**Background**

Many households cook on bottled gas, in kitchens with no fitted worktop and no reliable electricity. They need a free-standing gas cooker stand: five burners at working height, with room for cookware underneath. The cook lights it with a match. It is sold where the rules allow cookers without flame supervision.

**Goals**

- Five pots of 200 mm diameter in use at once; the smallest pot is 100 mm.
- Three burners of at least 2.2 kW and two of at least 1.2 kW, each turning down to 0.7 kW or less.
- Pots stand 750 to 950 mm above the floor.
- At least 0.45 m² of open storage, for pots up to 250 mm tall.
- Brushing against a control must not release gas. One hand opens it, with at most 20 N.
- A 0.2 litre boil-over at any burner stays on top, out of the gas passages.
- Parts that get dirty lift off without tools, and a burner part put back in the wrong place is obvious.
- The kitchen wall is shielded to 100 mm above the cooker's top.

**Constraints**

- Floor space: 750 mm wide, 600 mm deep, back to a wall.
- Mass: 15 kg at most.
- Load: a 10 kg pot on every burner at once, with the flames lit, and 10 kg on each storage level. One 10 kg pot on any burner must not tip it.
- Gas: butane at 28 to 30 mbar, through hose of 8 to 10 mm bore. Fitting the hose puts 100 N on the inlet, along its axis.
- Volume: 50,000 a year. Factory cost: 40 euros.
- Maker: a household appliance factory. Final assembly uses hand drivers and spanners. The tooling budget does not allow left and right versions where one piece can serve both.

# The design

## What the loads and the gas ask for

Five full pots put 500 N on the top. With two loaded shelves and the cooker's own 137 N, each leg carries about 210 N. That is only 4 MPa in a 25 × 25 × 1 mm angle, so the stand needs bracing more than thick legs. The hard case is the wire under two full pots, because it is also hot.

For 2.5 kW of butane at 29 mbar, a 0.8 mm jet is right: 0.50 mm² × 0.85 × 49 m/s × 2.45 kg/m³ × 49.5 MJ/kg = 2.5 kW. A 0.6 mm jet gives 1.4 kW.

## Five pots in a small top

| Choice | Taken | Rejected, and why |
|---|---|---|
| Burner layout | Four corners and a centre, columns 203 mm apart | Three abreast at the same pitch leaves 3 mm between 200 mm pots; the staggered layout leaves 30 mm |
| Storage | Two shelves, 622 × 422 mm | One shelf: the whole floor space is 0.45 m², before knobs and backsplash take their share |
| Top | Enamelled steel | Stainless sheet costs more, which counts against the 40 euro aim |
| Taps | Plain taper plug | Flame supervision adds a thermocouple and magnet valve to each of five taps; the rules allow its omission, and cost decides |
| Hose inlet | Pointing down from inside the body | A 46 mm nipple pointing back does not fit the 20 mm gap to the wall |
| Legs | Open angle | A closed tube hides the nuts from a hand spanner |

The large burners stand at the front corners and the centre, the small ones at the rear. The nearest centres are 230 mm apart. The body is 636 mm wide.

## Keeping a boil-over out of the burners

The top is one 0.6 mm pressing with three wells, 5 mm deep. An outer well holds about 0.24 litre after its two burner bosses are taken off. Each burner hole is raised to 2 mm above the well's rim, so a full well spills over the top before it reaches the hole. A loose stainless skirt shields the hole, and a step pressed in the boss centres it.

Heads, caps, skirts and pan supports are held by their weight. Large and small heads have different spigots: a head in the wrong base stands 9 or 10 mm proud.

## Wire for two full pots, reckoned hot

Each well has a welded wire support. Two full pots on an outer support bend its rails by 50 N × 62 mm = 3,100 N·mm. In 6 mm wire (21.2 mm³) that is 146 MPa. Narrow pots that stand on the finger tips are harder on the rails beside the inner bars: (50 N × 117 mm − 27.5 N × 73 mm) / 21.2 mm³ = 181 MPa. Cold S235 yields at 235 MPa and would bear both, but at 400 °C its proof stress is about 150 MPa. So the rails are 8 mm, for 181 × (6/8)³ = 76 MPa. The fingers are 6 mm: 27.5 N at a tip, 57 mm from the rail, gives 74 MPa, where 5 mm wire would have 128 MPa. A pot that rocks on two opposite tips puts 55 N on one, for 148 MPa, so the fingers must grow to 7 mm (93 MPa). The wells' 60° walls stop the feet if a support slides.

## A tap that does not open by accident

At off, the stem's cross pin sits in a notch of the tap cover. A 3 mm push frees it; only then does the knob turn. The spring (0.7 mm wire, four coils, about 1.75 N/mm) is compressed 4 mm at rest and 7 mm when pushed, so it gives 7 to 12 N. It also seats the greased cone.

Full flame is at 90° and the lowest at 160°. Between them a groove in the plug tapers from 1.7 to 0.47 mm deep, or 1.3 to 0.35 mm for small burners. Its shallow tail sets the simmer, so there is no bypass screw to adjust.

## From the pipe to the flame

All five taps clamp onto one 16 × 1 mm steel pipe. At 10.3 kW the gas moves at about 0.55 m/s in it, so pressure loss is negligible. Each jet fires into a venturi with adjustable air windows. A tube carries the mixture to the burner base; the rear tubes jog sideways by 101.5 mm to pass the front burners.

The large head has 36 slots, 341 mm² in all, which gives 7.3 W/mm². The small head has 24 slots and 6.2 W/mm².

A hanger ties the pipe to the rear beam near the inlet. Fitting the hose with 100 N loads it with 122 N, because the nipple overhangs by 65 mm. That gives about 90 MPa in the hanger's foot and 39 MPa in the pipe, which yield at no less than 140 and 235 MPa.

## One piece for several places

One side wall serves both sides, turned round, and so does one wall tie. One leg fits all four corners, and the three beams, two shelves and five tap bodies are each alike. The walls, beams and front panel are spot-welded to a frame. Weld nuts take the screws that a second hand cannot reach. The shelves, with three screws at each corner, brace the legs. The lower one leaves the hose guard's four holes empty.

Mass sets the gauge. Making the top, front, rear and shelves 1 mm instead of 0.6 mm adds 1.17 m² × 0.4 mm × 7.85 = 3.7 kg, which passes 15 kg.

| Pieces | Material | Process | What it asks of the shape |
|---|---|---|---|
| Top, front panel | 0.6 mm; top DC04ED, enamelled (still painted DC01 in the model); front DC01, powder coated | Draw, trim, pierce | Sloping walls, generous radii |
| Shelves, rear wall, hose guard | DC01, 0.6 mm, powder | Progressive die and brake; shelf ribs pressed | Notched corners, shallow ribs |
| Side walls, beams, backsplash | DC01, 0.8 mm, powder | Progressive die and brake | One bend radius, hem apart |
| Legs | S235, 1 mm | Punch, roll form | Constant section |
| Wall ties | S235, 2 mm, powder | Punch, brake | One bend, and a second to reach the backsplash screw |
| Pan supports | S235 wire, enamelled | Bend, resistance weld | Wires that touch at crossings |
| Heads, bases, venturis | Aluminium A380 | Die cast; bases bored | Draft, slots open along the pull |
| Caps; skirts | DC01EK, enamelled; stainless 430 | Blank, press | Shallow forms |
| Gas pipe; mixing tubes | S235; aluminium 3003 | Bend; braze or swage | Bends of two diameters or more |
| Tap bodies | Brass CW617N | Forge, turn, mill, lap | Draft, stock on seats |
| Plugs, stems, jets | Brass C360 | Turn, mill, drill | Cone lapped last |
| Tap covers | Zinc | Die cast | Pin track open to one side |
| Knobs, bezels | PA6 | Injection mould | Even walls |

Screws, nuts and cross pins are bought.

## Order of assembly

1. Build the taps, clamp them to the brazed pipe and test for leaks.
2. Weld and coat the frame, then stake the bezels.
3. Lower the gas pipe in, push it forward and screw it down.
4. Push the burner units onto the taps and screw them to the beams.
5. Fit the top, knobs, legs, shelves, hose guard, feet and backsplash. The wall ties are welded to the backsplash before it is coated.
6. Lay on skirts, heads, caps and pan supports; check the flames.

## Check against the brief

| Target | Verdict |
|---|---|
| Floor space 750 × 600 mm | Met: 694 × 513 mm over wall ties, knobs and backsplash |
| Pot height 750–950 mm | Met: 854 mm |
| 15 kg | Close: 14 kg, about 14.5 kg with coats and 14.8 kg with 7 mm fingers. Sheet 3% over gauge would pass 15 kg, so its thickness must be capped |
| Pots of 100 to 200 mm | Met: 230 mm between centres; fingers hold a pot of 88 mm |
| 2.2 and 1.2 kW | Met by calculation, also at 28 mbar; to be tested with gas |
| Turn-down to 0.7 kW | To be tested; estimated 0.55 and 0.3 kW |
| 10 kg on every burner, lit | Rails met by calculation at 400 °C: 76 MPa, or 105 MPa under rocking pots, against a proof stress of about 150 MPa. Fingers open: 74 MPa on four tips but 148 MPa on two, so they need 7 mm wire. Top panel to be tested, and the wire's temperature measured: near 600 °C its proof stress is only about 70 MPa, and the wire would have to be heat-resisting steel |
| 10 kg a shelf | To be tested |
| No tipping under one pot | Met: every burner centre lies inside the feet |
| Storage | Met: 0.51 m², after 0.01 m² for the hose guard, with 283 mm clear above the upper rim |
| No accidental gas, 20 N | Push met by calculation: push lock, 7 to 12 N. Turning the greased cone isn't in that: to be measured, and the spring softened if it takes over 20 N |
| 0.2 litre boil-over | Wells met: 0.24 litre. Drips off a cap past the flame slots: to be tested |
| Lift-off parts, wrong place obvious | Met: none is fastened, and a swapped head stands 9 mm proud or more |
| Wall shield 100 mm | Met: 120 mm |
| 8 to 10 mm hose | Met: four barbs of 10.5 mm hold 8 and 9 mm hose. They would stretch a 10 mm hose only 5% and leave it to its clip, so the three barbs behind them are 10 × 10.5 / 9 = 11.7 mm, which stretch it as much as a 9 mm hose |
| 100 N on the inlet | Strength met by calculation; the empty stand must be held down, as the upward push would tip it about its left feet (100 N × 577 mm against 137 N × 312 mm). The instructions must tell the fitter to press down on the top above the inlet meanwhile |
| 40 euros | Not costed, which must come before release; served by plain taps, match lighting, coated steel and shared pieces |
| 50,000 a year, hand tools | Hand tools met: from step 3 on, only screws, nuts and push fits. Press and casting capacity to be checked with the factory |

Other trade-offs: a blown-out flame goes on passing gas; the instructions must warn of it, and the buyer is still to be asked about supervised taps. Jets are reached only with the top off. The hose hangs through the rear right corner of the upper storage space. A sheet guard keeps hot pots off it, at some cost in storage, and leaves the corner open to the side and the rear for the hose. The empty stand is light: a push of about 35 N at the top tips it front to back (137 N × 212 / 825), so two steel ties from the backsplash to the kitchen wall are to hold it against a child's pull. For a pull of 200 N, each tie bends at 100 N × 22 mm / 20 mm³ = 110 MPa. The 0.8 mm flange behind it would fold (2,200 N·mm / 3.2 mm³ = 690 MPa), so the tie must reach round to the backsplash screw. Two 5 mm wall screws with plugs, not in the model yet, must come in the box, and the instructions must say to fit them before the cooker is first lit.

design.py (build123d, millimetres) builds the pieces and their assembly, and ends with product, the parts list, where each made piece names the folder of its shop programs. Its other words: bodies: what moves as one, the first standing still; joins: how the copies of a body hold; joints: a tree, each at 0 in the pose drawn; stops: copies that meet at the end of a range; springs: their two ends; order: each copy with the way it comes from, and how far; show: about six seconds of the product at work; carries: the load of its use; yearly: how many are made in a year; spec: the ratings, loads, sizes and flows of such a product. Part 1 of 2:

FILE: design.py
"""Five-burner LPG stove on a stand with two shelves, lit by hand."""
from math import radians, sqrt, tan

from build123d import *


# Body
WIDTH, DEPTH = 636, 464
BODY_Z, SEAM_Z, HOB_Z = 692, 805, 825
BODY_H = SEAM_Z - BODY_Z
PANEL_T, WALL_T = 0.6, 0.8
RELIEF = 2.5  # a folded flange ends this far from the corner
COAT_GAP = 0.2  # room for powder and enamel between pieces that nest
BLEND = 4  # radius at the edges of wells, bosses and ribs
TOP_CORNER, TOP_EDGE = 14, 9
HOB_Y = -13
WELL_W, WELL_L, WELL_R, WELL_DEEP, WELL_SLOPE = 174, 378, 16, 5, 60  # the walls stop the pan supports' feet
BOSS_H, BOSS_LAND, BOSS_SLOPE = 4, 4, 20
STEP_H, STEP_LAND, STEP_SLOPE = 3, 4.5, 45  # centres the skirt, and lifts the burner's hole above a full well
FRONT_Y, FRONT_RIM, FRONT_EDGE, FRONT_CORNERS = -234, 20, 3, (10, 6)
BORDER_H, BORDER_LEAN = 3.3, 2  # the border round the knob field stands out more at the bottom
FIELD_W, FIELD_DROP, FIELD_FLARE, FIELD_R, FIELD_SLOPE = 526, 38, 6, 50, 30
REAR_RIM, WALL_RETURN, WALL_LIP, NOTCH_D = 18, 48, 10, 12
VENTS, VENT_PITCH, VENT_W, VENT_L, VENT_Z = 19, 25, 6, 36, 778
SPLASH_W, SPLASH_H, SPLASH_BAND, SPLASH_LEAN, SPLASH_R = 630, 104, 17, 25, 8
SPLASH_LAP, SPLASH_RIM, SPLASH_HEM, STAY_W, STAY_L = 15, 20, 4, 27, 131
TETHER_L, TETHER_LAP, TETHER_W, TETHER_T, TETHER_SCREW, TETHER_HOLE = 32, 16, 30, 2, 23, 5.5  # for a 5 mm wall screw
BEAM_Z, BEAM_W, BEAM_H = 740, 36, 18

# Stand
STAND_X, STAND_Y = 312, 212
LEG_W, LEG_T, LEG_TOP = 25, 1, 788
FOOT_H, FOOT_SOLE, FOOT_WALL, FOOT_GAP, FOOT_RIBS = 22, 2.5, 2, 1, (8, 20)
SHELF_Z, SHELF_L, SHELF_W, SHELF_H = (60, 380), 2 * (STAND_X - LEG_T), 2 * (STAND_Y - LEG_T), 24
BEAD_R, BEAD_DROP = 1.2, 0.5  # the rims are rolled over between the legs
RIB_L, RIB_W, RIB_H, RIB_PITCH, RIB_SLOPE = 545, 64, 1.8, 122, 25
GUARD_X, GUARD_Y, GUARD_Z, GUARD_TAB, GUARD_SCREWS = 220, 110, (3.5, 260), 30, (9, 23)  # stands higher than a 250 mm pot

# Screws
M4_CLEAR, TAPPING_CLEAR, TAPPING_PILOT = 4.5, 4.2, 2.8
NUT_AF, NUT_H, NUT_FLANGE, WELD_NUT_H = 7, 4.5, 10, 3.5  # M4, DIN 6923 and DIN 928
LEG_GAUGE, SHELF_PAIR, SHELF_SINGLE = 13, (6.5, 18), 12.5
LEG_SCREW_GAUGE, LEG_SCREW_Z = 17, (702, 780)
TAB_X, TAB_Y, TAB_W = 286, 222, 40  # each tab has two spot welds to the front panel or rear wall
TOP_SCREW_Y, TOP_SCREW_Z, TOP_HOLE = (-170, 0, 170), 810.5, 5.5
SPLASH_SCREW_X, SPLASH_SCREW_Z = 306.5, (702, 795)
BASE_SCREW_PITCH, INLET_SCREW_PITCH = 44, 16

# Knobs
KNOB_PITCH, KNOB_Z = 101.5, 755
KNOB_D, KNOB_H, KNOB_WALL, KNOB_GAP, KNOB_BEAD = 42, 7, 2, 4.5, 0.7
OFF_MARK_D, OFF_MARK_AT, OFF_MARK_DEEP = 4, 33, 0.15
GRIP_W, GRIP_L, GRIP_H, GRIP_DROP = 14, 35, 15, 1.5
HUB_WALL, HUB_DRAFT, HUB_PLAY, KNOB_HOLE = 1.6, 0.6, 0.2, 12  # the draft takes up the play toward the bore's floor
CLIP_L, CLIP_W, CLIP_T, CLIP_R, CLIP_BOW, CLIP_NIP = 18, 4, 0.5, 2, 0.9, 0.35  # the knob pulls off with about 25 N
BEZEL_D, BEZEL_BORE, BEZEL_H, BEZEL_WALL = 54, 45, 10, 2.5
PEGS, PEG_D, PEG_R, PEG_HOLE, PEG_HEAD = 4, 2, 25.6, 2.7, 0.8

# Burners
BURNER_ROW = 115
BURNER_Z = HOB_Z - WELL_DEEP + BOSS_H
LARGE, SMALL = 38, 23  # radius of the crown
PORTS, PORT_W, PORT_H = {LARGE: 36, SMALL: 24}, 1.5, 5
CROWN_Z, CROWN_TOP, CROWN_RIM = 4.5, 11, 6.5
SKIRT_FLARE, SKIRT_H, SKIRT_T, SKIRT_PLAY = 10, 8, 0.4, 3
CAP_T, CAP_DOME = 1.5, 1.5
MOUTH_D, HEAD_SPIGOT = {LARGE: 28, SMALL: 25}, {LARGE: 10, SMALL: 20}  # neither head seats in the other's base
MOUTH_Z, MOUTH_DRAFT, MOUTH_ROOM = BURNER_Z + STEP_H + 2, 2, 4
RISER_D, RISER_WALL, FLANGE_D, FLANGE_Z = 22, 2, 48, BURNER_Z + STEP_H - PANEL_T
SOCKET_D, SOCKET_FLOOR, SOCKET_MOUTH, SOCKET_LEAD = 17.9, 14, 26, 0.5  # bored 0.1 tight on the mixing tube
TUBE_D, TUBE_WALL, TUBE_R, TUBE_BEND = 18, 1, 54, 50
SWAGE_AT, SWAGE_R, SWAGE_DEEP = 5, 1.5, 0.7  # the bead that seals the tube on the venturi
SWAGE_RING = TUBE_D / 2 + SWAGE_R - SWAGE_DEEP
HEAT_GAP = 1  # a hot tube grows along the tap's nose
VENTURI_D, VENTURI_L, THROAT_D, DIFFUSER_L, WINDOW_D, WINDOW_Z = 20, 21, 10, 22, 10, 9.5
SHUTTER_W, SHUTTER_T, SHUTTER_GAP, SHUTTER_SCREW = 11, 0.8, 2, 17
SHUTTER_Z = {LARGE: 17.5, SMALL: 15}  # set for about 60% primary air

# Pan supports
WIRE, RAIL_D, RAIL_X, RAIL_Y, RAIL_H, RAIL_R = 6, 8, 76, 177, 24.5, 9  # sized for two full pans on hot wire
CROSSING = (WIRE + RAIL_D) / 2
FINGER_L, FINGER_R, FINGER_BEND = 51.5, 6.5, 144
END_BAR, SIDE_BAR, CENTRE_BAR = 174, 52, 72
TIE_L, TIE_Z, PROP_L = 158, 8, 32

# Taps: z runs from the cover's seat toward the knob, the inlet is at +y
TAP_Y, TAP_L, BARREL_D, NOSE_D, NOSE_L, NOSE_FLAT = FRONT_Y + 17, 30, 19, 14, 6, 12.5
PILOT_D, PILOT_H, EAR_X, EAR_DEEP = 20, 2, 15.5, 8
SADDLE_W, SADDLE_Y, SADDLE_DEEP, CLAMP_PITCH, CLAMP_THREAD = 18.5, 20, 4, 22, 8.5  # cradles a 16 mm gas rail
INLET_Z, INLET_D, SPIGOT_D, SPIGOT_HOLE = -15, 2, 5, 5.1
GROOVE_L, GROOVE_W, GROOVE_R, GROOVE_DEEP = 14.5, 11, 1.5, 1.5
SEAL_L, SEAL_W, SEAL_T, SEAL_H = 12.8, 9.8, 2, 4.8
PLUG_D, TAPER, CONE_Z, PLUG_END, PLUG_TOP = 13, 1 / 6, -6, -23, 7.5
CHAMBER_D, SEAT_TOP, SEAT_D, SEAT_FLOOR = 14, -7, 10.3, -24.5
GAS_D, GAS_TOP, MAIN_D = 5, -12, 2
METER_Z, METER_ANGLE, METER_CUTTER = INLET_Z + 0.3, 45, 8
METER_DEEP = {LARGE: (1.7, 0.47), SMALL: (1.3, 0.35)}  # at FULL and LOW; the groove's tail is the bypass, for simmers of 0.55 and 0.3 kW
PUSH, FULL, LOW = 3, 90, 160
STEM_D, STEM_FLAT, STEM_Z, STEM_L, FLAT_L = 8, 6.5, 1.5, 37, 20  # 8 x 6.5 gas tap spindle
PIN_D, PIN_L, PIN_TIGHT, PIN_REACH, SLOT_W, SLOT_Z = 3, 12, 0.03, 9.3, 3.2, 1
PIN_Z = PILOT_H + PUSH + PIN_D / 2  # the push ends on the body's pilot, so that a hand can't wedge the plug
HUB_DEEP = STEM_Z + STEM_L - (TAP_Y - FRONT_Y) - KNOB_GAP
CLIP_Y, CLIP_DEEP, CLIP_JAW = (STEM_FLAT - STEM_D) / 2, HUB_DEEP + CLIP_R + CLIP_T, (STEM_FLAT + CLIP_T) / 2 - CLIP_NIP
POCKET_D, POCKET_Z = 8.2, -8
SPRING_D, SPRING_WIRE, SPRING_COILS, SPRING_FREE = 7.4, 0.7, 4, 13.5
COVER_D, COVER_H, COVER_EAR = 24, 14, 3
JET_THREAD, JET_PITCH, JET_SHANK, JET_RELIEF, JET_AF, JET_H, JET_BORE = 6, 0.75, 8, 1.5, 8, 5, 3  # M6 x 0.75 injector
JETS = {LARGE: 0.8, SMALL: 0.6}  # 2.5 and 1.4 kW on butane at 29 mbar
CLAMP_L, CLAMP_W, CLAMP_H, CLAMP_T, CLAMP_RISE = 34, 16, 11, 1.5, 15

# Manifold
PIPE_D, PIPE_WALL, PIPE_R, PIPE_START, PIPE_X = 16, 1, 32, -235, 265
PIPE_Y, PIPE_Z = TAP_Y - INLET_Z, KNOB_Z + SADDLE_Y - SADDLE_DEEP + PIPE_D / 2
HOSE_Y, PIPE_END = 155, 721  # the inlet points down, so that the hose hangs clear of the wall and the hot air
PIPE_FIT = PIPE_D - 2 * PIPE_WALL - 0.2  # leaves a brazing gap
BRACKET_X, BRACKET_Y, BRACKET_W, BRACKET_TAB, BRACKET_T = 152, -209, 38, 16, 1.5
HANGER_FOOT, HANGER_W, HANGER_T = 12, 30, 2
BARB_PITCH, NIPPLE_BORE = 6, 6
BARBS = 3 * [(11.7, 10.2)] + 4 * [(10.5, 9)]  # crest and root, from the collar: for LPG hose of 10 bore, then of 8 and 9
NIPPLE_SPIGOT, NIPPLE_COLLAR = 8, 3

# Places
SIDES = (-1, 1)
LEFT, RIGHT, FRONT, BACK, DOWN, UP = (-1, 0, 0), (1, 0, 0), (0, -1, 0), (0, 1, 0), (0, 0, -1), (0, 0, 1)
ON_BASE = (Align.CENTER, Align.CENTER, Align.MIN)
KNOB_X = [i * KNOB_PITCH for i in range(-2, 3)]
WELL_X = KNOB_X[::2]
ROW_Y = [HOB_Y + i * BURNER_ROW for i in (-1, 0, 1)]
BURNERS = [(WELL_X[i], ROW_Y[j], r) for i, j, r in ((0, 0, LARGE), (0, 2, SMALL), (1, 1, LARGE), (2, 2, SMALL), (2, 0, LARGE))]
TUBE_Y = TAP_Y + TAP_L + HEAT_GAP + VENTURI_L
TUBE_RUN = [y - SOCKET_FLOOR - TUBE_Y for y in ROW_Y]
CORNERS = [Pos(i * STAND_X, j * STAND_Y) * Rot(Z=90 * k) for k, (i, j) in enumerate(((-1, -1), (1, -1), (1, 1), (-1, 1)))]


def seat(x, y, z, outward):
    """A screw's place, its head facing outward."""
    return Plane((x, y, z), z_dir=outward).location


CORNER_SEATS = [seat(LEG_GAUGE, 0, z, FRONT) for z in SHELF_PAIR] + [seat(0, LEG_GAUGE, SHELF_SINGLE, LEFT)]
SHELF_SEATS = [corner * place for corner in CORNERS for place in CORNER_SEATS]
GUARD_SEATS = ([seat(SHELF_L / 2, GUARD_Y - step, SHELF_SINGLE, RIGHT) for step in GUARD_SCREWS]
               + [seat(GUARD_X - step, SHELF_W / 2, SHELF_SINGLE, BACK) for step in GUARD_SCREWS])
SHELF_RIMS = [(Plane(Rot(Z=90 * k) * Plane(((across - PANEL_T) / 2, 0, SHELF_H), UP, BACK).location), along - 2 * LEG_W)
              for k, (across, along) in enumerate(2 * [(SHELF_L, SHELF_W), (SHELF_W, SHELF_L)])]


def slope(degrees):
    return tan(radians(degrees))


def turned(*profile):
    """A solid of revolution about z, from (radius, z) corners."""
    with BuildPart() as body:
        with BuildSketch(Plane.XZ):
            Polygon(*profile, align=None)
        revolve(axis=Axis.Z)
    return body.part


def d_section(d, across_flat, grow):
    """A round with a flat at +y, grown all round."""
    with BuildSketch() as section:
        Circle(d / 2 + grow)
        split(bisect_by=Plane.ZX.offset(across_flat - d / 2 + grow), keep=Keep.BOTTOM)
    return section.sketch


def bent_path(corners, radius):
    """Straight runs, joined by a bend at each corner."""
    start, *points = map(Vector, corners)
    with BuildLine() as path:
        for corner, after in zip(points, points[1:]):
            into, out = (corner - start).normalized(), (after - corner).normalized()
            setback = radius * slope(into.get_angle(out) / 2)
            run = Line(start, corner - into * setback)
            start = TangentArc(run @ 1, corner + out * setback, tangent=into) @ 1
        Line(start, points[-1])
    return path.wire()


def folded(plane, corners, t, length):
    """Sheet bent at an inside radius of one thickness; its middle follows the corners."""
    with BuildPart() as strip:
        with BuildSketch(plane):
            trace(bent_path(corners, 1.5 * t), t)
        extrude(amount=length / 2, both=True)
    return strip.part


def channel(plane, width, height, t, length):
    half = (width - t) / 2
    return folded(plane, [(-half, height), (-half, t / 2), (half, t / 2), (half, height)], t, length)


def tray(length, width, height, t):
    """Sheet with four flanges folded up and notched corners."""
    with BuildPart() as pan:
        add(channel(Plane.XZ, length, height, t, width - 2 * RELIEF))
        add(channel(Plane.YZ, width, height, t, length - 2 * RELIEF))
    return pan.part


def hem(plane, length, t, radius, back):
    """A panel's edge that arrives along the plane's x and is folded back on its +y side."""
    with BuildPart() as fold:
        with BuildSketch(plane):
            with BuildLine():
                curl = JernArc((0, 0), (1, 0), radius, 180)
                PolarLine(curl @ 1, back, 180)
            trace(line_width=t)
        extrude(amount=length / 2, both=True)
    return fold.part


def level(builder, z):
    """The edges that lie at height z."""
    return builder.edges().filter_by(Plane.XY).filter_by_position(Axis.Z, z - 0.01, z + 0.01)


def top_form(inset):
    """The solid under the top panel's outer face, or under a face that lies inset below it."""
    ledge, foot = inset * slope(WELL_SLOPE / 2), BOSS_H / slope(BOSS_SLOPE)
    with BuildPart() as form:
        with BuildSketch():
            RectangleRounded(WIDTH - 2 * inset, DEPTH - 2 * inset, TOP_CORNER - inset)
        extrude(amount=SEAM_Z - HOB_Z + inset)
        fillet(level(form, 0), TOP_EDGE - inset)
        grow = ledge - WELL_DEEP / slope(WELL_SLOPE)
        with BuildSketch(Plane.XY.offset(-WELL_DEEP)), Locations([(x, HOB_Y) for x in WELL_X]):
            RectangleRounded(WELL_W + 2 * grow, WELL_L + 2 * grow, WELL_R + grow)
        extrude(amount=WELL_DEEP, mode=Mode.SUBTRACT)
        walls = form.faces().filter_by_position(Axis.Z, -WELL_DEEP / 2 - 0.01, -WELL_DEEP / 2 + 0.01)
        draft(walls, Plane.XY.offset(-WELL_DEEP), 90 - WELL_SLOPE)
        fillet([e for w in form.faces().sort_by(Axis.Z)[-1].inner_wires() for e in w.edges()], BLEND - inset)
        for x, y, r in BURNERS:
            land = r + SKIRT_FLARE + BOSS_LAND - inset * slope(BOSS_SLOPE / 2)
            with Locations((x, y, -WELL_DEEP)):
                Cone(land + foot, land, BOSS_H, align=ON_BASE)
        fillet(level(form, BOSS_H - WELL_DEEP), BLEND - inset)
        fillet(level(form, -WELL_DEEP), BLEND + inset)
        for x, y, r in BURNERS:
            land = r + STEP_LAND - inset * slope(STEP_SLOPE / 2)
            with Locations((x, y, BURNER_Z - HOB_Z)):
                Cone(land + STEP_H / slope(STEP_SLOPE), land, STEP_H, align=ON_BASE)
        lands = form.faces().filter_by_position(Axis.Z, BURNER_Z - HOB_Z - 0.01, BURNER_Z - HOB_Z + 0.01)
        fillet([e for f in lands.filter_by(Plane.XY) for e in f.inner_wires()[0].edges()], BLEND + inset)
        fillet(level(form, BURNER_Z + STEP_H - HOB_Z), BLEND - inset)
    return Pos(Z=-inset) * form.part


def make_top_panel():
    with BuildPart() as top:
        add(top_form(0))
        add(top_form(PANEL_T), mode=Mode.SUBTRACT)
        for x, y, r in BURNERS:
            with Locations((x, y)):
                Hole(MOUTH_D[r] / 2 + MOUTH_ROOM)
        with Locations([seat(0, y, TOP_SCREW_Z - HOB_Z, RIGHT) for y in TOP_SCREW_Y]):
            Hole(TOP_HOLE / 2)
    return top.part


def front_form(inset):
    """The solid behind the front panel's face; the origin is on the knob field, at the middle knob."""
    field = Plane.XY.offset(-inset)
    border = Plane.XY.offset(BORDER_H).rotated((-BORDER_LEAN, 0, 0)).offset(-inset)
    grow = inset * slope(FIELD_SLOPE / 2)
    with BuildPart() as form:
        Box(WIDTH + 40, BODY_H + 20, 2 * FRONT_RIM)
        split(bisect_by=border, keep=Keep.BOTTOM)
        with BuildSketch(field) as sunk:
            with Locations((0, -FIELD_DROP - grow)):
                half, flare = FIELD_W / 2 + grow, BODY_H * slope(FIELD_FLARE)
                Polygon((-half, 0), (half, 0), (half + flare, BODY_H), (-half - flare, BODY_H), align=None)
            fillet(sunk.vertices().group_by(Axis.Y)[0], FIELD_R + grow)
        extrude(amount=FRONT_RIM, mode=Mode.SUBTRACT)
        draft([f for f in form.faces() if f.center().Z > 0.1 - inset and abs(f.normal_at().Z) < 0.01], field, 90 - FIELD_SLOPE)
        for plane, radius in ((border, BLEND - inset), (field, BLEND + inset)):
            face = form.faces().filter_by(plane).sort_by(Axis.Z)[-1]
            fillet([e for e in face.edges() if abs(e.center().X) < WIDTH / 2 and abs(e.center().Y) < BODY_H / 2], radius)
        with BuildSketch() as outline:
            with Locations((0, BODY_Z + BODY_H / 2 - KNOB_Z)):
                Rectangle(WIDTH - 2 * inset, BODY_H - 2 * inset)
            for end, radius in zip((0, -1), FRONT_CORNERS):
                fillet(outline.vertices().group_by(Axis.Y)[end], radius - inset)
        extrude(amount=FRONT_RIM, both=True, mode=Mode.INTERSECT)
        rim = [e for f in form.faces() if abs(f.normal_at().Z) < 0.01 for e in f.edges()]
        fillet([e for e in rim if e.center().Z > -1], FRONT_EDGE - inset)
    return form.part


def make_front_panel():
    with BuildPart() as front:
        add(front_form(0))
        add(front_form(PANEL_T), mode=Mode.SUBTRACT)
        with Locations([(x, 0) for x in KNOB_X]):
            Hole(KNOB_HOLE / 2)
            with PolarLocations(PEG_R, PEGS):
                Hole(PEG_HOLE / 2)
            with Locations((0, OFF_MARK_AT)):
                Hole(OFF_MARK_D / 2, OFF_MARK_DEEP)
            with Locations(seat(0, SEAM_Z - KNOB_Z, FRONT_Y - PIPE_Y + CLAMP_PITCH / 2, BACK)):
                Hole(NOTCH_D / 2, 2 * PANEL_T)  # passes a driver to the clamp screw
        with Locations([seat(s * BRACKET_X, 0, FRONT_Y + TAB_Y, BACK) for s in SIDES]):
            Hole(TAPPING_CLEAR / 2)
    return front.part


def make_side_wall():
    """Steps out at the top to meet the top panel's rim; a leg nests in each end"""
    mid, out = WALL_T / 2, WIDTH / 2 - PANEL_T - COAT_GAP - STAND_X - WALL_T / 2
    low, high, end = PANEL_T + mid, BODY_H - PANEL_T - mid, STAND_Y + mid
    with BuildPart() as wall:
        plan = [(-WALL_RETURN, -end), (mid, -end), (mid, end), (-WALL_RETURN, end)]
        add(folded(Plane.XY.offset(BODY_H / 2), plan, WALL_T, BODY_H - 2 * (PANEL_T + RELIEF)))
        step = [(mid, BODY_H / 2), (mid, high), (out, high), (out, HOB_Z - TOP_EDGE - BODY_Z)]
        add(folded(Plane.XZ, step, WALL_T, 2 * (STAND_Y - RELIEF)))
        add(folded(Plane.XZ, [(mid, BODY_H / 2), (mid, low), (-WALL_LIP, low)], WALL_T, 2 * (STAND_Y - LEG_W - RELIEF)))
        for s in SIDES:
            tip = s * (TAB_Y + 6)
            add(folded(Plane.YZ.offset(TAB_X - STAND_X), [(tip, low), (s * end, low), (s * end, high), (tip, high)], WALL_T, TAB_W))
        with Locations([seat(0, s * (STAND_Y - LEG_SCREW_GAUGE), z - BODY_Z, RIGHT) for s in SIDES for z in LEG_SCREW_Z],
                       [seat(-LEG_SCREW_GAUGE, 0, z - BODY_Z, BACK) for z in LEG_SCREW_Z],
                       [seat(0, y, TOP_SCREW_Z - BODY_Z, RIGHT) for y in TOP_SCREW_Y]):
            Hole(M4_CLEAR / 2)
    return wall.part

def make_rear_wall():
    """A folded pan, y up; its slots let out the hot air from under the top"""
    middle = BODY_Z + BODY_H / 2
    with BuildPart() as wall:
        add(tray(2 * (STAND_X + WALL_T), BODY_H, REAR_RIM, PANEL_T))
        with BuildSketch(), Locations((0, VENT_Z - middle)), GridLocations(VENT_PITCH, 0, VENTS, 1):
            SlotOverall(VENT_L, VENT_W, rotation=90)
        extrude(amount=PANEL_T, mode=Mode.SUBTRACT)
        with Locations([(s * SPLASH_SCREW_X, z - middle) for s in SIDES for z in SPLASH_SCREW_Z]):
            Hole(M4_CLEAR / 2)
    return wall.part


def make_backsplash():
    """Its flanged ends run down the rear wall as two stays"""
    mid, band = WALL_T / 2, Vector(0, 1).rotate(Axis.Z, -SPLASH_LEAN)
    tip, wide, tall = Vector(mid, SPLASH_H) + band * SPLASH_BAND, SPLASH_W - 6 * WALL_T, STAY_L + SPLASH_H - RELIEF
    with BuildPart() as splash:
        add(folded(Plane.YZ, [(mid, 0), (mid, SPLASH_H), tip], WALL_T, wide))
        fillet(splash.edges().filter_by(lambda e: abs(e.length - WALL_T) < 0.01).group_by(Axis.Z)[-1], SPLASH_R)
        add(hem(Plane((0, tip.X, tip.Y), (0, band.X, band.Y), LEFT), wide - 2 * (SPLASH_R + RELIEF), WALL_T, WALL_T, SPLASH_HEM))
        add(channel(Plane.XY.offset(tall / 2 - STAY_L), SPLASH_W, SPLASH_RIM, WALL_T, tall))
        with Locations((0, 0, -SPLASH_LAP - STAY_L / 2)):
            Box(SPLASH_W - 2 * STAY_W, SPLASH_RIM, STAY_L, mode=Mode.SUBTRACT)
        with Locations([seat(s * SPLASH_SCREW_X, 0, z - HOB_Z, BACK) for s in SIDES for z in SPLASH_SCREW_Z]):
            Hole(M4_CLEAR / 2)
    return splash.part


def make_wall_tie():
    """An angle on the backsplash's end; its ear is screwed to the kitchen wall from the front"""
    mid = TETHER_T / 2
    with BuildPart() as tie:
        add(folded(Plane.XY, [(mid, -TETHER_LAP), (mid, -mid), (TETHER_L, -mid)], TETHER_T, TETHER_W))
        with Locations(seat(TETHER_SCREW, 0, 0, BACK)):
            Hole(TETHER_HOLE / 2)
    return tie.part

def make_beam():
    """Its slots take up the length of the mixing tubes; either end takes the inlet hanger"""
    with BuildPart() as beam:
        add(tray(2 * STAND_X, BEAM_W, BEAM_H, WALL_T))
        with BuildSketch(), Locations([(x + s * BASE_SCREW_PITCH / 2, 0) for x in WELL_X for s in SIDES]):
            SlotCenterToCenter(2, M4_CLEAR, rotation=90)
        extrude(amount=WALL_T, mode=Mode.SUBTRACT)
        with GridLocations(2 * PIPE_X, 0, 2, 1), GridLocations(INLET_SCREW_PITCH, 0, 2, 1):
            Hole(M4_CLEAR / 2)
    return beam.part


def make_leg():
    length, mid = LEG_TOP - FOOT_SOLE, LEG_T / 2
    with BuildPart() as leg:
        add(folded(Plane.XY.offset(length / 2), [(LEG_W, mid), (mid, mid), (mid, LEG_W)], LEG_T, length))
        with Locations([(0, 0, z - FOOT_SOLE) for z in SHELF_Z]), Locations(CORNER_SEATS):
            Hole(M4_CLEAR / 2)
        with Locations([(0, 0, z - FOOT_SOLE) for z in LEG_SCREW_Z]), Locations(seat(LEG_SCREW_GAUGE, 0, 0, FRONT), seat(0, LEG_SCREW_GAUGE, 0, LEFT)):
            Hole(M4_CLEAR / 2)
    return leg.part


def shelf_form(inset):
    """A slab under the shelf's floor that carries the three ribs."""
    shrink = 2 * inset * slope(RIB_SLOPE / 2)
    with BuildPart() as form:
        with BuildSketch():
            Rectangle(RIB_L + 20, 3 * RIB_PITCH)
        extrude(amount=inset - 2 * PANEL_T)
        with BuildSketch(), GridLocations(0, RIB_PITCH, 1, 3):
            SlotOverall(RIB_L - shrink, RIB_W - shrink)
        extrude(amount=RIB_H)
        draft(form.faces().filter_by_position(Axis.Z, 0.1, RIB_H - 0.1), Plane.XY, 90 - RIB_SLOPE)
        fillet(level(form, RIB_H), BLEND - inset)
        fillet([e for f in form.faces() for w in f.inner_wires() for e in w.edges()], BLEND + inset)
    return Pos(Z=PANEL_T - inset) * form.part


def make_shelf():
    with BuildPart() as shelf:
        add(tray(SHELF_L, SHELF_W, SHELF_H, PANEL_T))
        add([hem(*rim, PANEL_T, BEAD_R, BEAD_DROP) for rim in SHELF_RIMS])
        add(shelf_form(0))
        add(shelf_form(PANEL_T), mode=Mode.SUBTRACT)
        with Locations(SHELF_SEATS + GUARD_SEATS):
            Hole(M4_CLEAR / 2, 2 * LEG_T)
    return shelf.part


def make_hose_guard():
    """Fences off the hose's corner of the upper shelf; drawn in the shelf's place"""
    side, rear = SHELF_L / 2 - 1.5 * PANEL_T, SHELF_W / 2 - 1.5 * PANEL_T
    low, high = GUARD_Z
    plan = [(side, GUARD_Y - GUARD_TAB), (side, GUARD_Y), (GUARD_X, GUARD_Y), (GUARD_X, rear), (GUARD_X - GUARD_TAB, rear)]
    rims = [(Plane(((side + GUARD_X) / 2, GUARD_Y, high), UP, LEFT), side - GUARD_X - 4 * RELIEF),
            (Plane((GUARD_X, (rear + GUARD_Y) / 2, high), UP, BACK), rear - GUARD_Y - 4 * RELIEF)]
    with BuildPart() as guard:
        add(folded(Plane.XY.offset((low + high) / 2), plan, PANEL_T, high - low))
        add([hem(*rim, PANEL_T, BEAD_R, BEAD_DROP) for rim in rims])
        with Locations(GUARD_SEATS):
            Hole(M4_CLEAR / 2, 2 * LEG_T)
    return guard.part


def foot_form(margin, floor):
    """The leg's section, grown all round and drafted toward the floor."""
    with BuildPart() as form:
        with BuildSketch(Plane.XY.offset(floor)) as outline:
            with Locations((-margin, -margin)):
                Rectangle(LEG_W + 2 * margin, LEG_T + 2 * margin, align=Align.MIN)
                Rectangle(LEG_T + 2 * margin, LEG_W + 2 * margin, align=Align.MIN)
            fillet(outline.vertices(), margin / 2)
        extrude(amount=FOOT_H - floor)
        draft(form.faces().filter_by(Plane.XY, reverse=True), Plane.XY.offset(FOOT_H), -0.8)
    return form.part


def make_foot():
    spots = [(along, LEG_T / 2 + s * (LEG_T / 2 + FOOT_GAP)) for along in FOOT_RIBS for s in SIDES]
    with BuildPart() as foot:
        add(foot_form(FOOT_GAP + FOOT_WALL, 0))
        add(foot_form(FOOT_GAP, FOOT_SOLE), mode=Mode.SUBTRACT)
        with Locations((0, 0, FOOT_SOLE)), Locations(spots, [spot[::-1] for spot in spots]):
            Cone(FOOT_GAP + 0.25, FOOT_GAP + 0.1, FOOT_H - 2 * FOOT_SOLE, align=ON_BASE)  # soft ribs that pinch the leg
    return foot.part


def bent_rod(path, d, wall=None):
    with BuildPart() as rod:
        with BuildSketch(Plane(path @ 0, z_dir=path % 0)):
            Circle(d / 2)
            if wall:
                Circle(d / 2 - wall, mode=Mode.SUBTRACT)
        sweep(path=path)
    return rod.part


def rail_corners():
    return [(0, -RAIL_Y, 0), (0, -RAIL_Y, RAIL_H), (0, RAIL_Y, RAIL_H), (0, RAIL_Y, 0)]


def make_rail():
    return bent_rod(bent_path(rail_corners(), RAIL_R), RAIL_D)


def finger_corners():
    """A cross bar whose ends are bent back as fingers."""
    tangent = FINGER_R * slope(FINGER_BEND / 2)
    knee = RAIL_X - FINGER_R + tangent
    tip = Vector(knee, 0) + Vector(tangent + FINGER_L, 0).rotate(Axis.Z, FINGER_BEND)
    return [(-tip.X, tip.Y), (-knee, 0), (knee, 0), (tip.X, tip.Y)]


def make_finger_bar():
    return bent_rod(bent_path(finger_corners(), FINGER_R), WIRE)


def make_tie_bar():
    return bent_rod(Line((-TIE_L / 2, 0), (TIE_L / 2, 0)), WIRE)


def make_middle_foot():
    return bent_rod(Line((0, 0, 0), (0, 0, PROP_L)), WIRE)


def head_core(r):
    """The bore, and the bowl that spreads the mixture under the cap"""
    bore, inner, tip = MOUTH_D[r] / 2 - 1.9, r - CROWN_RIM - 1.5, -HEAD_SPIGOT[r]
    with BuildPart() as core:
        add(turned((0, tip), (bore - 0.8, tip), (bore, 2.2), (inner - 0.5, CROWN_Z - 0.5), (inner, CROWN_TOP), (0, CROWN_TOP)))
        fillet(level(core, 2.2) + level(core, CROWN_Z - 0.5), 1.5)
    return core.part


def make_burner_head(r):
    """Its spigot drops into the base; the cap closes the slots of its crown to flame ports."""
    spigot, inner, tip = MOUTH_D[r] / 2 - 0.2, r - CROWN_RIM, -HEAD_SPIGOT[r]
    with BuildPart() as port:
        with BuildSketch(Plane.YZ), Locations((0, CROWN_TOP - PORT_H / 2)):
            Trapezoid(PORT_W + 2 * PORT_H * slope(4.5), PORT_H, 90 - 4.5, rotation=180)
        extrude(amount=-CROWN_RIM - 2.5)
    with BuildPart() as head:
        add(turned((0, tip), (spigot + tip * slope(MOUTH_DRAFT), tip), (spigot, 0), (spigot + 3, 0), (inner - 0.1, CROWN_Z - 2.5), (inner, CROWN_Z),
                   (r, CROWN_Z), (r, CROWN_Z + 1.8), (r - 4.5, CROWN_TOP), (0, CROWN_TOP)))
        fillet([level(head, z).sort_by(SortBy.RADIUS)[0] for z in (0, CROWN_Z)], 0.6)
        add(head_core(r), mode=Mode.SUBTRACT)
        with PolarLocations(r, PORTS[r], 180 / PORTS[r]):
            add(port.part, mode=Mode.SUBTRACT)
    return head.part


def skirt_pressing(r):
    low, high = SKIRT_T / 2, SKIRT_H - SKIRT_T / 2
    with BuildPart() as skirt:
        with BuildSketch(Plane.XZ):
            trace(bent_path([(0, high), (r + 0.5, high), (r + SKIRT_FLARE - 1.5, low), (r + SKIRT_FLARE + 3, low)], 2), SKIRT_T)
        revolve(axis=Axis.Z)
    return skirt.part


def make_skirt(r):
    with BuildPart() as skirt:
        add(skirt_pressing(r))
        Cylinder(r + SKIRT_FLARE, r, mode=Mode.INTERSECT)
        Hole(r - CROWN_RIM + SKIRT_PLAY)
    return skirt.part


def cap_pressing(r):
    """Domed, with a flat seat on the crown and a turned-down edge that centres it."""
    mid, dome = CAP_T / 2, r - CROWN_RIM - 2
    with BuildPart() as cap:
        with BuildSketch(Plane.XZ):
            with BuildLine():
                rise = CAP_DOME * r / LARGE
                crest = TangentArc((0, mid + rise), (0.75 * dome, mid + rise / 4), tangent=(1, 0))
                TangentArc(crest @ 1, (dome, mid), tangent=crest % 1)
                flat = Line((dome, mid), (r - 4.2, mid))
                edge = JernArc(flat @ 1, flat % 1, 2.5 * CAP_T, -35)
                PolarLine(edge @ 1, 6, -35)
            trace(line_width=CAP_T)
        revolve(axis=Axis.Z)
    return cap.part


def make_burner_cap(r):
    with BuildPart() as cap:
        add(cap_pressing(r))
        Cylinder(r - 0.5, r, mode=Mode.INTERSECT)
    return cap.part


def base_cores(r):
    """The riser's bore with the seat for the head, and the socket for the mixing tube as cast."""
    top, deep, mouth = MOUTH_Z - KNOB_Z, HEAD_SPIGOT[r] + 1, MOUTH_D[r] / 2
    with BuildPart() as riser:
        add(turned((0, -9.5), (RISER_D / 2 - 1.4, -9.5), (RISER_D / 2, top - deep), (mouth - deep * slope(MOUTH_DRAFT), top - deep),
                   (mouth, top - 0.8), (mouth + 0.5, top), (0, top)))
        fillet(level(riser, -9.5), 1.5)
        fillet(level(riser, top - deep).sort_by(SortBy.RADIUS)[-1], 0.6)
    socket = turned((0, 0), (6.8, 0), (7.6, SOCKET_FLOOR + 0.4), (SOCKET_D / 2 - 0.9, SOCKET_FLOOR + 0.4), (SOCKET_D / 2 - 0.3, SOCKET_MOUTH), (0, SOCKET_MOUTH))
    return riser.part, Rot(X=90) * socket


def base_casting(r):
    top, ledge, drop = MOUTH_Z - KNOB_Z, FLANGE_Z - KNOB_Z, KNOB_Z - BEAM_Z
    neck, waist, step = MOUTH_D[r] / 2 + RISER_WALL, RISER_D / 2 + RISER_WALL, top - HEAD_SPIGOT[r] - 2
    with BuildPart() as base:
        add(turned((0, -12), (waist - 0.7, -12), (waist, 0), (waist, step - 3), (neck, step), (neck, ledge - 2.5),
                   (FLANGE_D / 2, ledge - 1.5), (FLANGE_D / 2, ledge), (neck, ledge), (neck, top), (0, top)))
        fillet(level(base, -12) + level(base, ledge - 2.5), 3)
        fillet(level(base, ledge).sort_by(SortBy.RADIUS)[0], 0.4)
        add(turned((0, 0), (9.5, 0), (9.5, 9), (11.5, 12), (11.5, SOCKET_MOUTH), (0, SOCKET_MOUTH)), rotation=(90, 0, 0))
        with BuildSketch(Plane.YZ), Locations((0, -5)):
            Trapezoid(3.5, 10, 87, rotation=180)
        extrude(amount=BASE_SCREW_PITCH / 2, both=True)
        with Locations([(s * BASE_SCREW_PITCH / 2, 0, -drop) for s in SIDES]):
            Cone(4, 4.5, drop, align=ON_BASE)
        split(bisect_by=Plane.ZX.offset(FLANGE_D / 2 - 0.5), keep=Keep.BOTTOM)  # flat for the gate
        add(base_cores(r), mode=Mode.SUBTRACT)
    return base.part


def make_burner_base(r):
    """Turns the mixture upward; the head seats on its mouth, and its flange props the top panel"""
    with BuildPart() as base:
        add(base_casting(r))
        with Locations(seat(0, -SOCKET_MOUTH, 0, FRONT)):
            CounterSinkHole(SOCKET_D / 2, SOCKET_D / 2 + SOCKET_LEAD, SOCKET_MOUTH - SOCKET_FLOOR, 60)
        with GridLocations(BASE_SCREW_PITCH, 0, 2, 1):
            Hole(4 / 2, KNOB_Z - BEAM_Z)
    return base.part


def straight_tube(length):
    return bent_rod(Line((0, 0), (0, length)), TUBE_D, TUBE_WALL)


def rear_tube_corners():
    """Jogs sideways by one knob pitch, to pass the front burner."""
    lead = (TUBE_RUN[2] - KNOB_PITCH / slope(TUBE_BEND)) / 2
    return [(0, 0), (0, lead), (KNOB_PITCH, TUBE_RUN[2] - lead), (KNOB_PITCH, TUBE_RUN[2])]


def rear_tube():
    return bent_rod(bent_path(rear_tube_corners(), TUBE_R), TUBE_D, TUBE_WALL)


def make_mixing_tube(blank):
    """Its front end is swaged into the venturi's groove"""
    with BuildPart() as tube:
        with Locations(seat(0, SWAGE_AT, 0, BACK)):
            Torus(SWAGE_RING, SWAGE_R + TUBE_WALL)
            Cylinder((TUBE_D - TUBE_WALL) / 2, 2 * SWAGE_AT, mode=Mode.INTERSECT)
        add(blank)
        with Locations(seat(0, SWAGE_AT, 0, BACK)):
            Torus(SWAGE_RING, SWAGE_R, mode=Mode.SUBTRACT)
    return tube.part


def venturi_cores():
    """The air chamber, keyed to the flat of the tap's nose, and the diffuser beyond the throat"""
    end, throat = VENTURI_L + DIFFUSER_L, (THROAT_D / 2, VENTURI_L)
    with BuildPart() as chamber:
        extrude(d_section(NOSE_D, NOSE_FLAT, 0.25), VENTURI_L)
        draft(chamber.faces().filter_by(Plane.XY, reverse=True), Plane.XY, 1.5)
        Cone(THROAT_D / 2 + VENTURI_L * slope(20), THROAT_D / 2, VENTURI_L, align=ON_BASE, mode=Mode.INTERSECT)
    return chamber.part, turned((0, VENTURI_L), throat, (THROAT_D / 2 + DIFFUSER_L * slope(4), end), (0, end))


def make_venturi():
    with BuildPart() as venturi:
        Cylinder(VENTURI_D / 2, VENTURI_L, align=ON_BASE)
        Cylinder(TUBE_D / 2 - TUBE_WALL - 0.15, VENTURI_L + DIFFUSER_L, align=ON_BASE)
        fillet(level(venturi, VENTURI_L).sort_by(SortBy.RADIUS)[0], 0.3)
        add(venturi_cores(), mode=Mode.SUBTRACT)
        with Locations((0, 0, VENTURI_L + SWAGE_AT)):
            Torus(SWAGE_RING, SWAGE_R + TUBE_WALL, mode=Mode.SUBTRACT)
        with Locations([seat(0, 0, WINDOW_Z, way) for way in (LEFT, RIGHT)]):
            Cone(WINDOW_D / 2 - 0.5, WINDOW_D / 2 + 0.5, VENTURI_D / 2 + 1, align=ON_BASE, mode=Mode.SUBTRACT)
    return venturi.part


def make_air_shutter():
    """A band that slides over the air windows; a screw and nut through its ears clamp it"""
    ring, knee, ear = (VENTURI_D + SHUTTER_T) / 2, 1.5 * SHUTTER_T, (SHUTTER_GAP + SHUTTER_T) / 2
    centre = Vector(ear + knee, -sqrt((ring + knee) ** 2 - (ear + knee) ** 2))
    with BuildPart() as shutter:
        with BuildSketch():
            with BuildLine():
                lug = Line((ear, -SHUTTER_SCREW - SHUTTER_W / 2), (ear, centre.Y))
                root = TangentArc(lug @ 1, centre.normalized() * ring, tangent=lug % 1) @ 1
                mirror(about=Plane.YZ)
                ThreePointArc(root, (0, ring), (-root.X, root.Y))
            trace(line_width=SHUTTER_T)
        extrude(amount=SHUTTER_W / 2, both=True)
        with Locations(seat(0, -SHUTTER_SCREW, 0, RIGHT)):
            Hole(M4_CLEAR / 2)
    return shutter.part


def manifold_corners():
    return [(PIPE_START, 0), (PIPE_X, 0), (PIPE_X, HOSE_Y - PIPE_Y), (PIPE_X, HOSE_Y - PIPE_Y, PIPE_END - PIPE_Z)]


def make_manifold():
    pipe = bent_rod(bent_path(manifold_corners(), PIPE_R), PIPE_D, PIPE_WALL)
    with BuildPart() as manifold:
        add(pipe)
        with Locations([(x, 0, -PIPE_D / 2) for x in KNOB_X]):
            Hole(SPIGOT_HOLE / 2, PIPE_D / 4)
    return manifold.part


def make_end_plug():
    """A drawn cup, brazed into the manifold's blind end"""
    with BuildPart() as cup:
        Cylinder(PIPE_FIT / 2, 7, align=ON_BASE)
        fillet(level(cup, 0), 4 * WALL_T)
        offset(amount=-WALL_T, openings=cup.faces().sort_by(Axis.Z)[-1])
    return cup.part


def nipple_profile():
    """From the collar's face to the tip."""
    barbs = []
    for i, (crest, root) in enumerate(BARBS):
        z = NIPPLE_COLLAR + 3 + i * BARB_PITCH
        barbs += [(root / 2, z), (crest / 2, z), (crest / 2, z + 0.5), (root / 2, z + BARB_PITCH - 2)]
    return [(PIPE_D / 2, NIPPLE_COLLAR), (BARBS[0][1] / 2, NIPPLE_COLLAR), *barbs]


def make_hose_nipple():
    outside = nipple_profile()
    with BuildPart() as nipple:
        add(turned((0, -NIPPLE_SPIGOT), (PIPE_FIT / 2, -NIPPLE_SPIGOT), (PIPE_FIT / 2, 0), (PIPE_D / 2, 0), *outside, (0, outside[-1][1])))
        chamfer(level(nipple, -NIPPLE_SPIGOT), 0.5)
        Hole(NIPPLE_BORE / 2)
    return nipple.part


def make_manifold_bracket():
    """A strut between the front panel's flanges; its screws lie on x = 0"""
    web = Plane((-BRACKET_TAB / 2 - 1, 0, 0), x_dir=DOWN, z_dir=FRONT)
    with BuildPart() as bracket:
        add(channel(web, BODY_H - 2 * PANEL_T - COAT_GAP, BRACKET_TAB, BRACKET_T, BRACKET_W))
        fillet(bracket.edges().filter_by(Axis.Z).group_by(Axis.X)[-1], 2)
        with Locations(seat(0, PIPE_Y - BRACKET_Y, PIPE_Z - BODY_Z - BODY_H / 2, RIGHT)):
            Hole(PIPE_D / 2 + 0.1)
        with Locations((0, -TAB_Y - BRACKET_Y)):
            Hole(TAPPING_PILOT / 2)
    return bracket.part


def make_inlet_hanger():
    """The gas rail is brazed into its notch; it takes the hose's push and pull to the rear beam"""
    sole = BEAM_Z - PIPE_Z + HANGER_T / 2
    with BuildPart() as hanger:
        add(folded(Plane.YZ, [(0, -1), (0, sole), (HANGER_FOOT + 7, sole)], HANGER_T, HANGER_W))
        with Locations(seat(0, 0, 0, BACK)):
            Hole(PIPE_D / 2 + 0.1)
        with Locations((0, HANGER_FOOT)), GridLocations(INLET_SCREW_PITCH, 0, 2, 1):
            Hole(TAPPING_PILOT / 2)
    return hanger.part

def tap_forging():
    """Parted on y = 0, with stock on both ends and on the saddle."""
    front, rear, nose = PILOT_H + 1.8, -TAP_L - 2.2, -TAP_L - NOSE_L - 1.5
    with BuildPart() as forging:
        add(turned((0, front), (COVER_D / 2, front), (COVER_D / 2, -4), (BARREL_D / 2, -9), (BARREL_D / 2, nose), (0, nose)))
        for way in (FRONT, BACK):
            with BuildSketch(Plane((0, 0, (front - EAR_DEEP) / 2), x_dir=RIGHT, z_dir=way)):
                RectangleRounded(2 * EAR_X + 9, front + EAR_DEEP, 2)
            extrude(amount=4.5, taper=3.5)
        with BuildSketch(Plane((0, 0, (front + rear) / 2), x_dir=RIGHT, z_dir=BACK)):
            RectangleRounded(SADDLE_W, front - rear, 3)
        extrude(amount=SADDLE_Y + 1, taper=5)
        for s in SIDES:
            split(bisect_by=Plane((0, 0, front - 0.1), z_dir=(0, s * slope(4), 1)), keep=Keep.BOTTOM)
            split(bisect_by=Plane((0, 0, nose + 0.1), z_dir=(0, s * slope(4), -1)), keep=Keep.BOTTOM)
    return forging.part


def cone_r(z):
    """Radius of the plug and its seat."""
    return (PLUG_D + (z - CONE_Z) * TAPER) / 2


def drilled(d, depth):
    """A blind hole from z = 0 downward, with the drill's point."""
    return turned((0, 0), (d / 2, 0), (d / 2, -depth), (0, -depth - d / 2 * slope(20)))


def seat_profile():
    return [(CHAMBER_D / 2, PILOT_H), (CHAMBER_D / 2, SEAT_TOP + 1), (cone_r(SEAT_TOP), SEAT_TOP), (SEAT_D / 2, CONE_Z - (PLUG_D - SEAT_D) / TAPER)]


def make_tap_body():
    reach, end = 2 * SADDLE_Y, -TAP_L - NOSE_L
    with BuildPart() as body:
        add(tap_forging())
        add(turned((0, PILOT_H), (PILOT_D / 2, PILOT_H), (PILOT_D / 2, 0), (reach, 0), (reach, -TAP_L), (NOSE_D / 2, -TAP_L), (NOSE_D / 2, end), (0, end)), mode=Mode.INTERSECT)
        chamfer(level(body, end), 0.5)
        add(turned((0, PILOT_H), *seat_profile(), (SEAT_D / 2, SEAT_FLOOR), (0, SEAT_FLOOR - SEAT_D / 2 * slope(20))), mode=Mode.SUBTRACT)
        Hole(JET_THREAD / 2)
        with Locations((0, NOSE_FLAT, end)):
            Box(NOSE_D, NOSE_D, NOSE_L, align=ON_BASE, mode=Mode.SUBTRACT)
        pad = Plane((0, SADDLE_Y, INLET_Z), x_dir=UP, z_dir=BACK)
        split(bisect_by=pad, keep=Keep.BOTTOM)
        with Locations(seat(0, PIPE_Z - KNOB_Z, INLET_Z, RIGHT)):
            Hole(PIPE_D / 2)
        with BuildSketch(pad):
            RectangleRounded(GROOVE_L, GROOVE_W, GROOVE_R)
        extrude(amount=-SADDLE_DEEP - GROOVE_DEEP, mode=Mode.SUBTRACT)
        with Locations(pad.offset(-SADDLE_DEEP - GROOVE_DEEP)):
            Cylinder(SPIGOT_D / 2, SADDLE_DEEP + GROOVE_DEEP, align=ON_BASE)
        with Locations(pad):
            Hole(INLET_D / 2, SADDLE_Y)
            with GridLocations(CLAMP_PITCH, 0, 2, 1):
                Hole(4 / 2, CLAMP_THREAD)
                add(drilled(3.3, CLAMP_THREAD + 2), mode=Mode.SUBTRACT)
        with GridLocations(2 * EAR_X, 0, 2, 1):
            Hole(3 / 2)
    return body.part


def metering_arc(r):
    """The middle of the cutter that sinks the metering groove, from its level tail to the main port."""
    port, tail = (Vector(0, cone_r(METER_Z) - deep + METER_CUTTER / 2).rotate(Axis.Z, -turn) for turn, deep in zip((FULL, LOW), METER_DEEP[r]))
    with BuildLine() as arc:
        TangentArc(tail, port, tangent=tail.rotate(Axis.Z, 90))
    return arc.edge()

def make_plug(r):
    """Drawn at off. The main port faces the inlet at FULL; from there to LOW a tapering groove meters the gas"""
    with BuildPart() as plug:
        add(turned((0, PLUG_END), (cone_r(PLUG_END), PLUG_END), (PLUG_D / 2, CONE_Z), (PLUG_D / 2, PLUG_TOP), (0, PLUG_TOP)))
        with Locations((0, 0, PLUG_TOP)):
            Hole(POCKET_D / 2, PLUG_TOP - POCKET_Z)
        with Locations(seat(0, 0, PLUG_END, DOWN)):
            add(drilled(GAS_D, GAS_TOP - PLUG_END), mode=Mode.SUBTRACT)
        with Locations(Rot(Z=-FULL) * seat(0, cone_r(INLET_Z), INLET_Z, BACK)):
            Hole(MAIN_D / 2, cone_r(INLET_Z))
        with BuildSketch(Plane.XY.offset(METER_Z)):
            SlotArc(metering_arc(r), METER_CUTTER)
        extrude(amount=-2, taper=90 - METER_ANGLE, mode=Mode.SUBTRACT)
        with Locations((0, PLUG_D / 2, SLOT_Z)):  # the pin drives in this slot
            Box(SLOT_W, PLUG_D, PLUG_TOP, align=ON_BASE, mode=Mode.SUBTRACT)
    return plug.part


def make_stem():
    with BuildPart() as stem:
        Cylinder(STEM_D / 2, STEM_L, align=ON_BASE)
        chamfer(level(stem, STEM_L), 0.5)
        with Locations((0, STEM_FLAT, STEM_L - FLAT_L)):
            Box(STEM_D, STEM_D, FLAT_L, align=ON_BASE, mode=Mode.SUBTRACT)
        with Locations(seat(0, 0, PIN_Z - STEM_Z, BACK)):
            Hole((PIN_D - PIN_TIGHT) / 2)
    return stem.part


def cover_cores():
    """The pin's track from off to low, and the deeper notch that locks it at off."""
    notch, track, half = PIN_Z + PIN_D / 2, PIN_Z + PIN_D / 2 - PUSH + 0.5, PIN_D / 2 + 0.35
    with BuildPart() as core:
        with BuildSketch():
            Rectangle(2 * half, PILOT_D, align=(Align.CENTER, Align.MIN))
        way = extrude(amount=notch, taper=2.2)
        add(split(way, Plane.XY.offset(track), Keep.BOTTOM, mode=Mode.PRIVATE), rotation=(0, 0, LOW))
        with BuildSketch(Plane.YZ):
            Rectangle(PILOT_D, track, align=Align.MIN)
        revolve(axis=Axis.Z, revolution_arc=LOW)
        Cylinder(PILOT_D, PILOT_H + 0.3, align=ON_BASE)
        Cone(PILOT_D / 2 + 0.15, PILOT_D / 2 - 0.15, notch, align=ON_BASE, mode=Mode.INTERSECT)
        Cone(CHAMBER_D / 2 + 0.1, CHAMBER_D / 2 - 0.2, notch, align=ON_BASE)
        fillet(level(core, notch), 0.3)
        Cone(STEM_D / 2 + 0.8, STEM_D / 2 + 0.1, COVER_H, align=ON_BASE)
    return [core.part, *(Pos(X=s * EAR_X) * turned((0, 0), (1.9, 0), (1.7, COVER_EAR), (0, COVER_EAR)) for s in SIDES)]


def make_tap_cover():
    with BuildPart() as cover:
        add(turned((0, 0), (COVER_D / 2, 0), (COVER_D / 2 - 0.3, 10), (6.3, 10), (6, COVER_H), (0, COVER_H)))
        fillet(level(cover, 10), 1)
        with BuildSketch():
            SlotCenterToCenter(2 * EAR_X, 9)
        extrude(amount=COVER_EAR, taper=2)
        fillet(level(cover, COVER_EAR).filter_by(GeomType.CIRCLE).group_by(SortBy.RADIUS)[-1], 0.5)
        add(cover_cores(), mode=Mode.SUBTRACT)
    return cover.part


def make_tap_spring():
    return bent_rod(Line((0, 0, 0), (0, 0, STEM_Z - POCKET_Z)), SPRING_D, SPRING_WIRE)


def make_injector(r):
    with BuildPart() as jet:
        with BuildSketch():
            RegularPolygon(JET_AF / 2, 6, major_radius=False)
        extrude(amount=JET_H)
        root, crest = JET_THREAD / 2 - 0.5, JET_THREAD / 2
        add(turned((0, 0), (root, 0), (root, -JET_RELIEF), (crest, -JET_RELIEF), (crest, 0.5 - JET_SHANK), (root, -JET_SHANK), (0, -JET_SHANK)))
        with Locations(seat(0, 0, -JET_SHANK, DOWN)):
            add(drilled(JET_BORE, JET_SHANK + JET_H - 2), mode=Mode.SUBTRACT)
        Hole(JETS[r] / 2)
    return jet.part


def make_tap_seal():
    """Shaped to the pipe, and oblong so that it fits its pocket only that way round. Drawn free: the clamp squeezes it by a quarter"""
    with BuildPart() as seal:
        with BuildSketch():
            RectangleRounded(SEAL_W, SEAL_L, 1)
            Circle(SPIGOT_D / 2, mode=Mode.SUBTRACT)
        extrude(amount=SEAL_H)
        with Locations(seat(0, 0, SEAL_T + PIPE_D / 2, RIGHT)):
            Hole(PIPE_D / 2)
    return seal.part


def make_saddle_clamp():
    with BuildPart() as clamp:
        add(channel(Plane.XZ, CLAMP_W, CLAMP_H, CLAMP_T, CLAMP_L))
        fillet(clamp.edges().filter_by(Axis.X).group_by(Axis.Z)[-1], 2)
        with Locations(seat(0, 0, CLAMP_RISE, RIGHT)):
            Hole(PIPE_D / 2)
        with GridLocations(0, CLAMP_PITCH, 1, 2):
            Hole(M4_CLEAR / 2)
    return clamp.part


def knob_form(inset):
    """The disc and its grip bar, whose rounded nose points at the setting."""
    with BuildPart() as grip:
        with BuildSketch(), Locations((0, -GRIP_DROP)):
            SlotOverall(GRIP_L - 2 * inset, GRIP_W - 2 * inset, rotation=90)
        extrude(amount=KNOB_H + 2 * GRIP_H)
        draft(grip.faces().filter_by(Plane.XY, reverse=True), Plane.XY.offset(KNOB_H), 3)
        with Locations(seat(0, -GRIP_DROP - 2, KNOB_H + GRIP_H - GRIP_L, RIGHT)):
            Cylinder(GRIP_L - inset, KNOB_D, mode=Mode.INTERSECT)
        fillet(grip.faces().sort_by(Axis.Z)[-1].edges(), 2.5 - inset)
    with BuildPart() as form:
        Cone(KNOB_D / 2 - inset + 0.2, KNOB_D / 2 - inset, KNOB_H - inset, align=ON_BASE)
        fillet(level(form, KNOB_H - inset), 1)
        add(grip.part)
        fillet([e for f in form.faces() for w in f.inner_wires() for e in w.edges()], 0.8 + inset / 2)
    return form.part


def clip_corners():
    """The middle of the strip: two like jaws, bowed toward the stem's flat and its back."""
    out, top = CLIP_JAW + CLIP_BOW, CLIP_L - CLIP_T / 2
    return [(out, 0), (CLIP_JAW, top / 2), (out, top), (-out, top), (-CLIP_JAW, top / 2), (-out, 0)]


def make_knob_spring():
    """A U-clip, pressed into the knob's slot. Drawn without the stem, which spreads its jaws"""
    with BuildPart() as clip:
        with BuildSketch(Plane.YZ):
            trace(bent_path(clip_corners(), CLIP_R + CLIP_T / 2), CLIP_T)
        extrude(amount=CLIP_W / 2, both=True)
    return clip.part


def make_knob():
    slot = 2 * (CLIP_JAW + CLIP_BOW) + CLIP_T
    with BuildPart() as knob:
        with BuildSketch(), Locations((0, CLIP_Y)):  # hub
            RectangleRounded(STEM_D + 2 * HUB_WALL, slot + 2 * HUB_WALL, 4.5)
        extrude(amount=KNOB_H + GRIP_H)
        draft(knob.faces().filter_by(Plane.XY, reverse=True), Plane.XY, -HUB_DRAFT)
        add(knob_form(KNOB_WALL / 2), mode=Mode.INTERSECT)
        add(knob_form(0) - knob_form(KNOB_WALL))
        with Locations((0, 0, KNOB_H - 0.3)):
            Torus(KNOB_D / 2 - KNOB_BEAD - 0.2, KNOB_BEAD)
        extrude(d_section(STEM_D, STEM_FLAT, HUB_PLAY), HUB_DEEP, taper=HUB_DRAFT, mode=Mode.SUBTRACT)
        with BuildSketch(), Locations((0, CLIP_Y)):
            Rectangle(CLIP_W + 0.25, slot)  # narrows to 0.15 tight on the clip's heel
        extrude(amount=CLIP_DEEP, taper=HUB_DRAFT, mode=Mode.SUBTRACT)
        Cylinder(STEM_D / 2 - 1, CLIP_DEEP, align=ON_BASE, mode=Mode.SUBTRACT)
    return knob.part
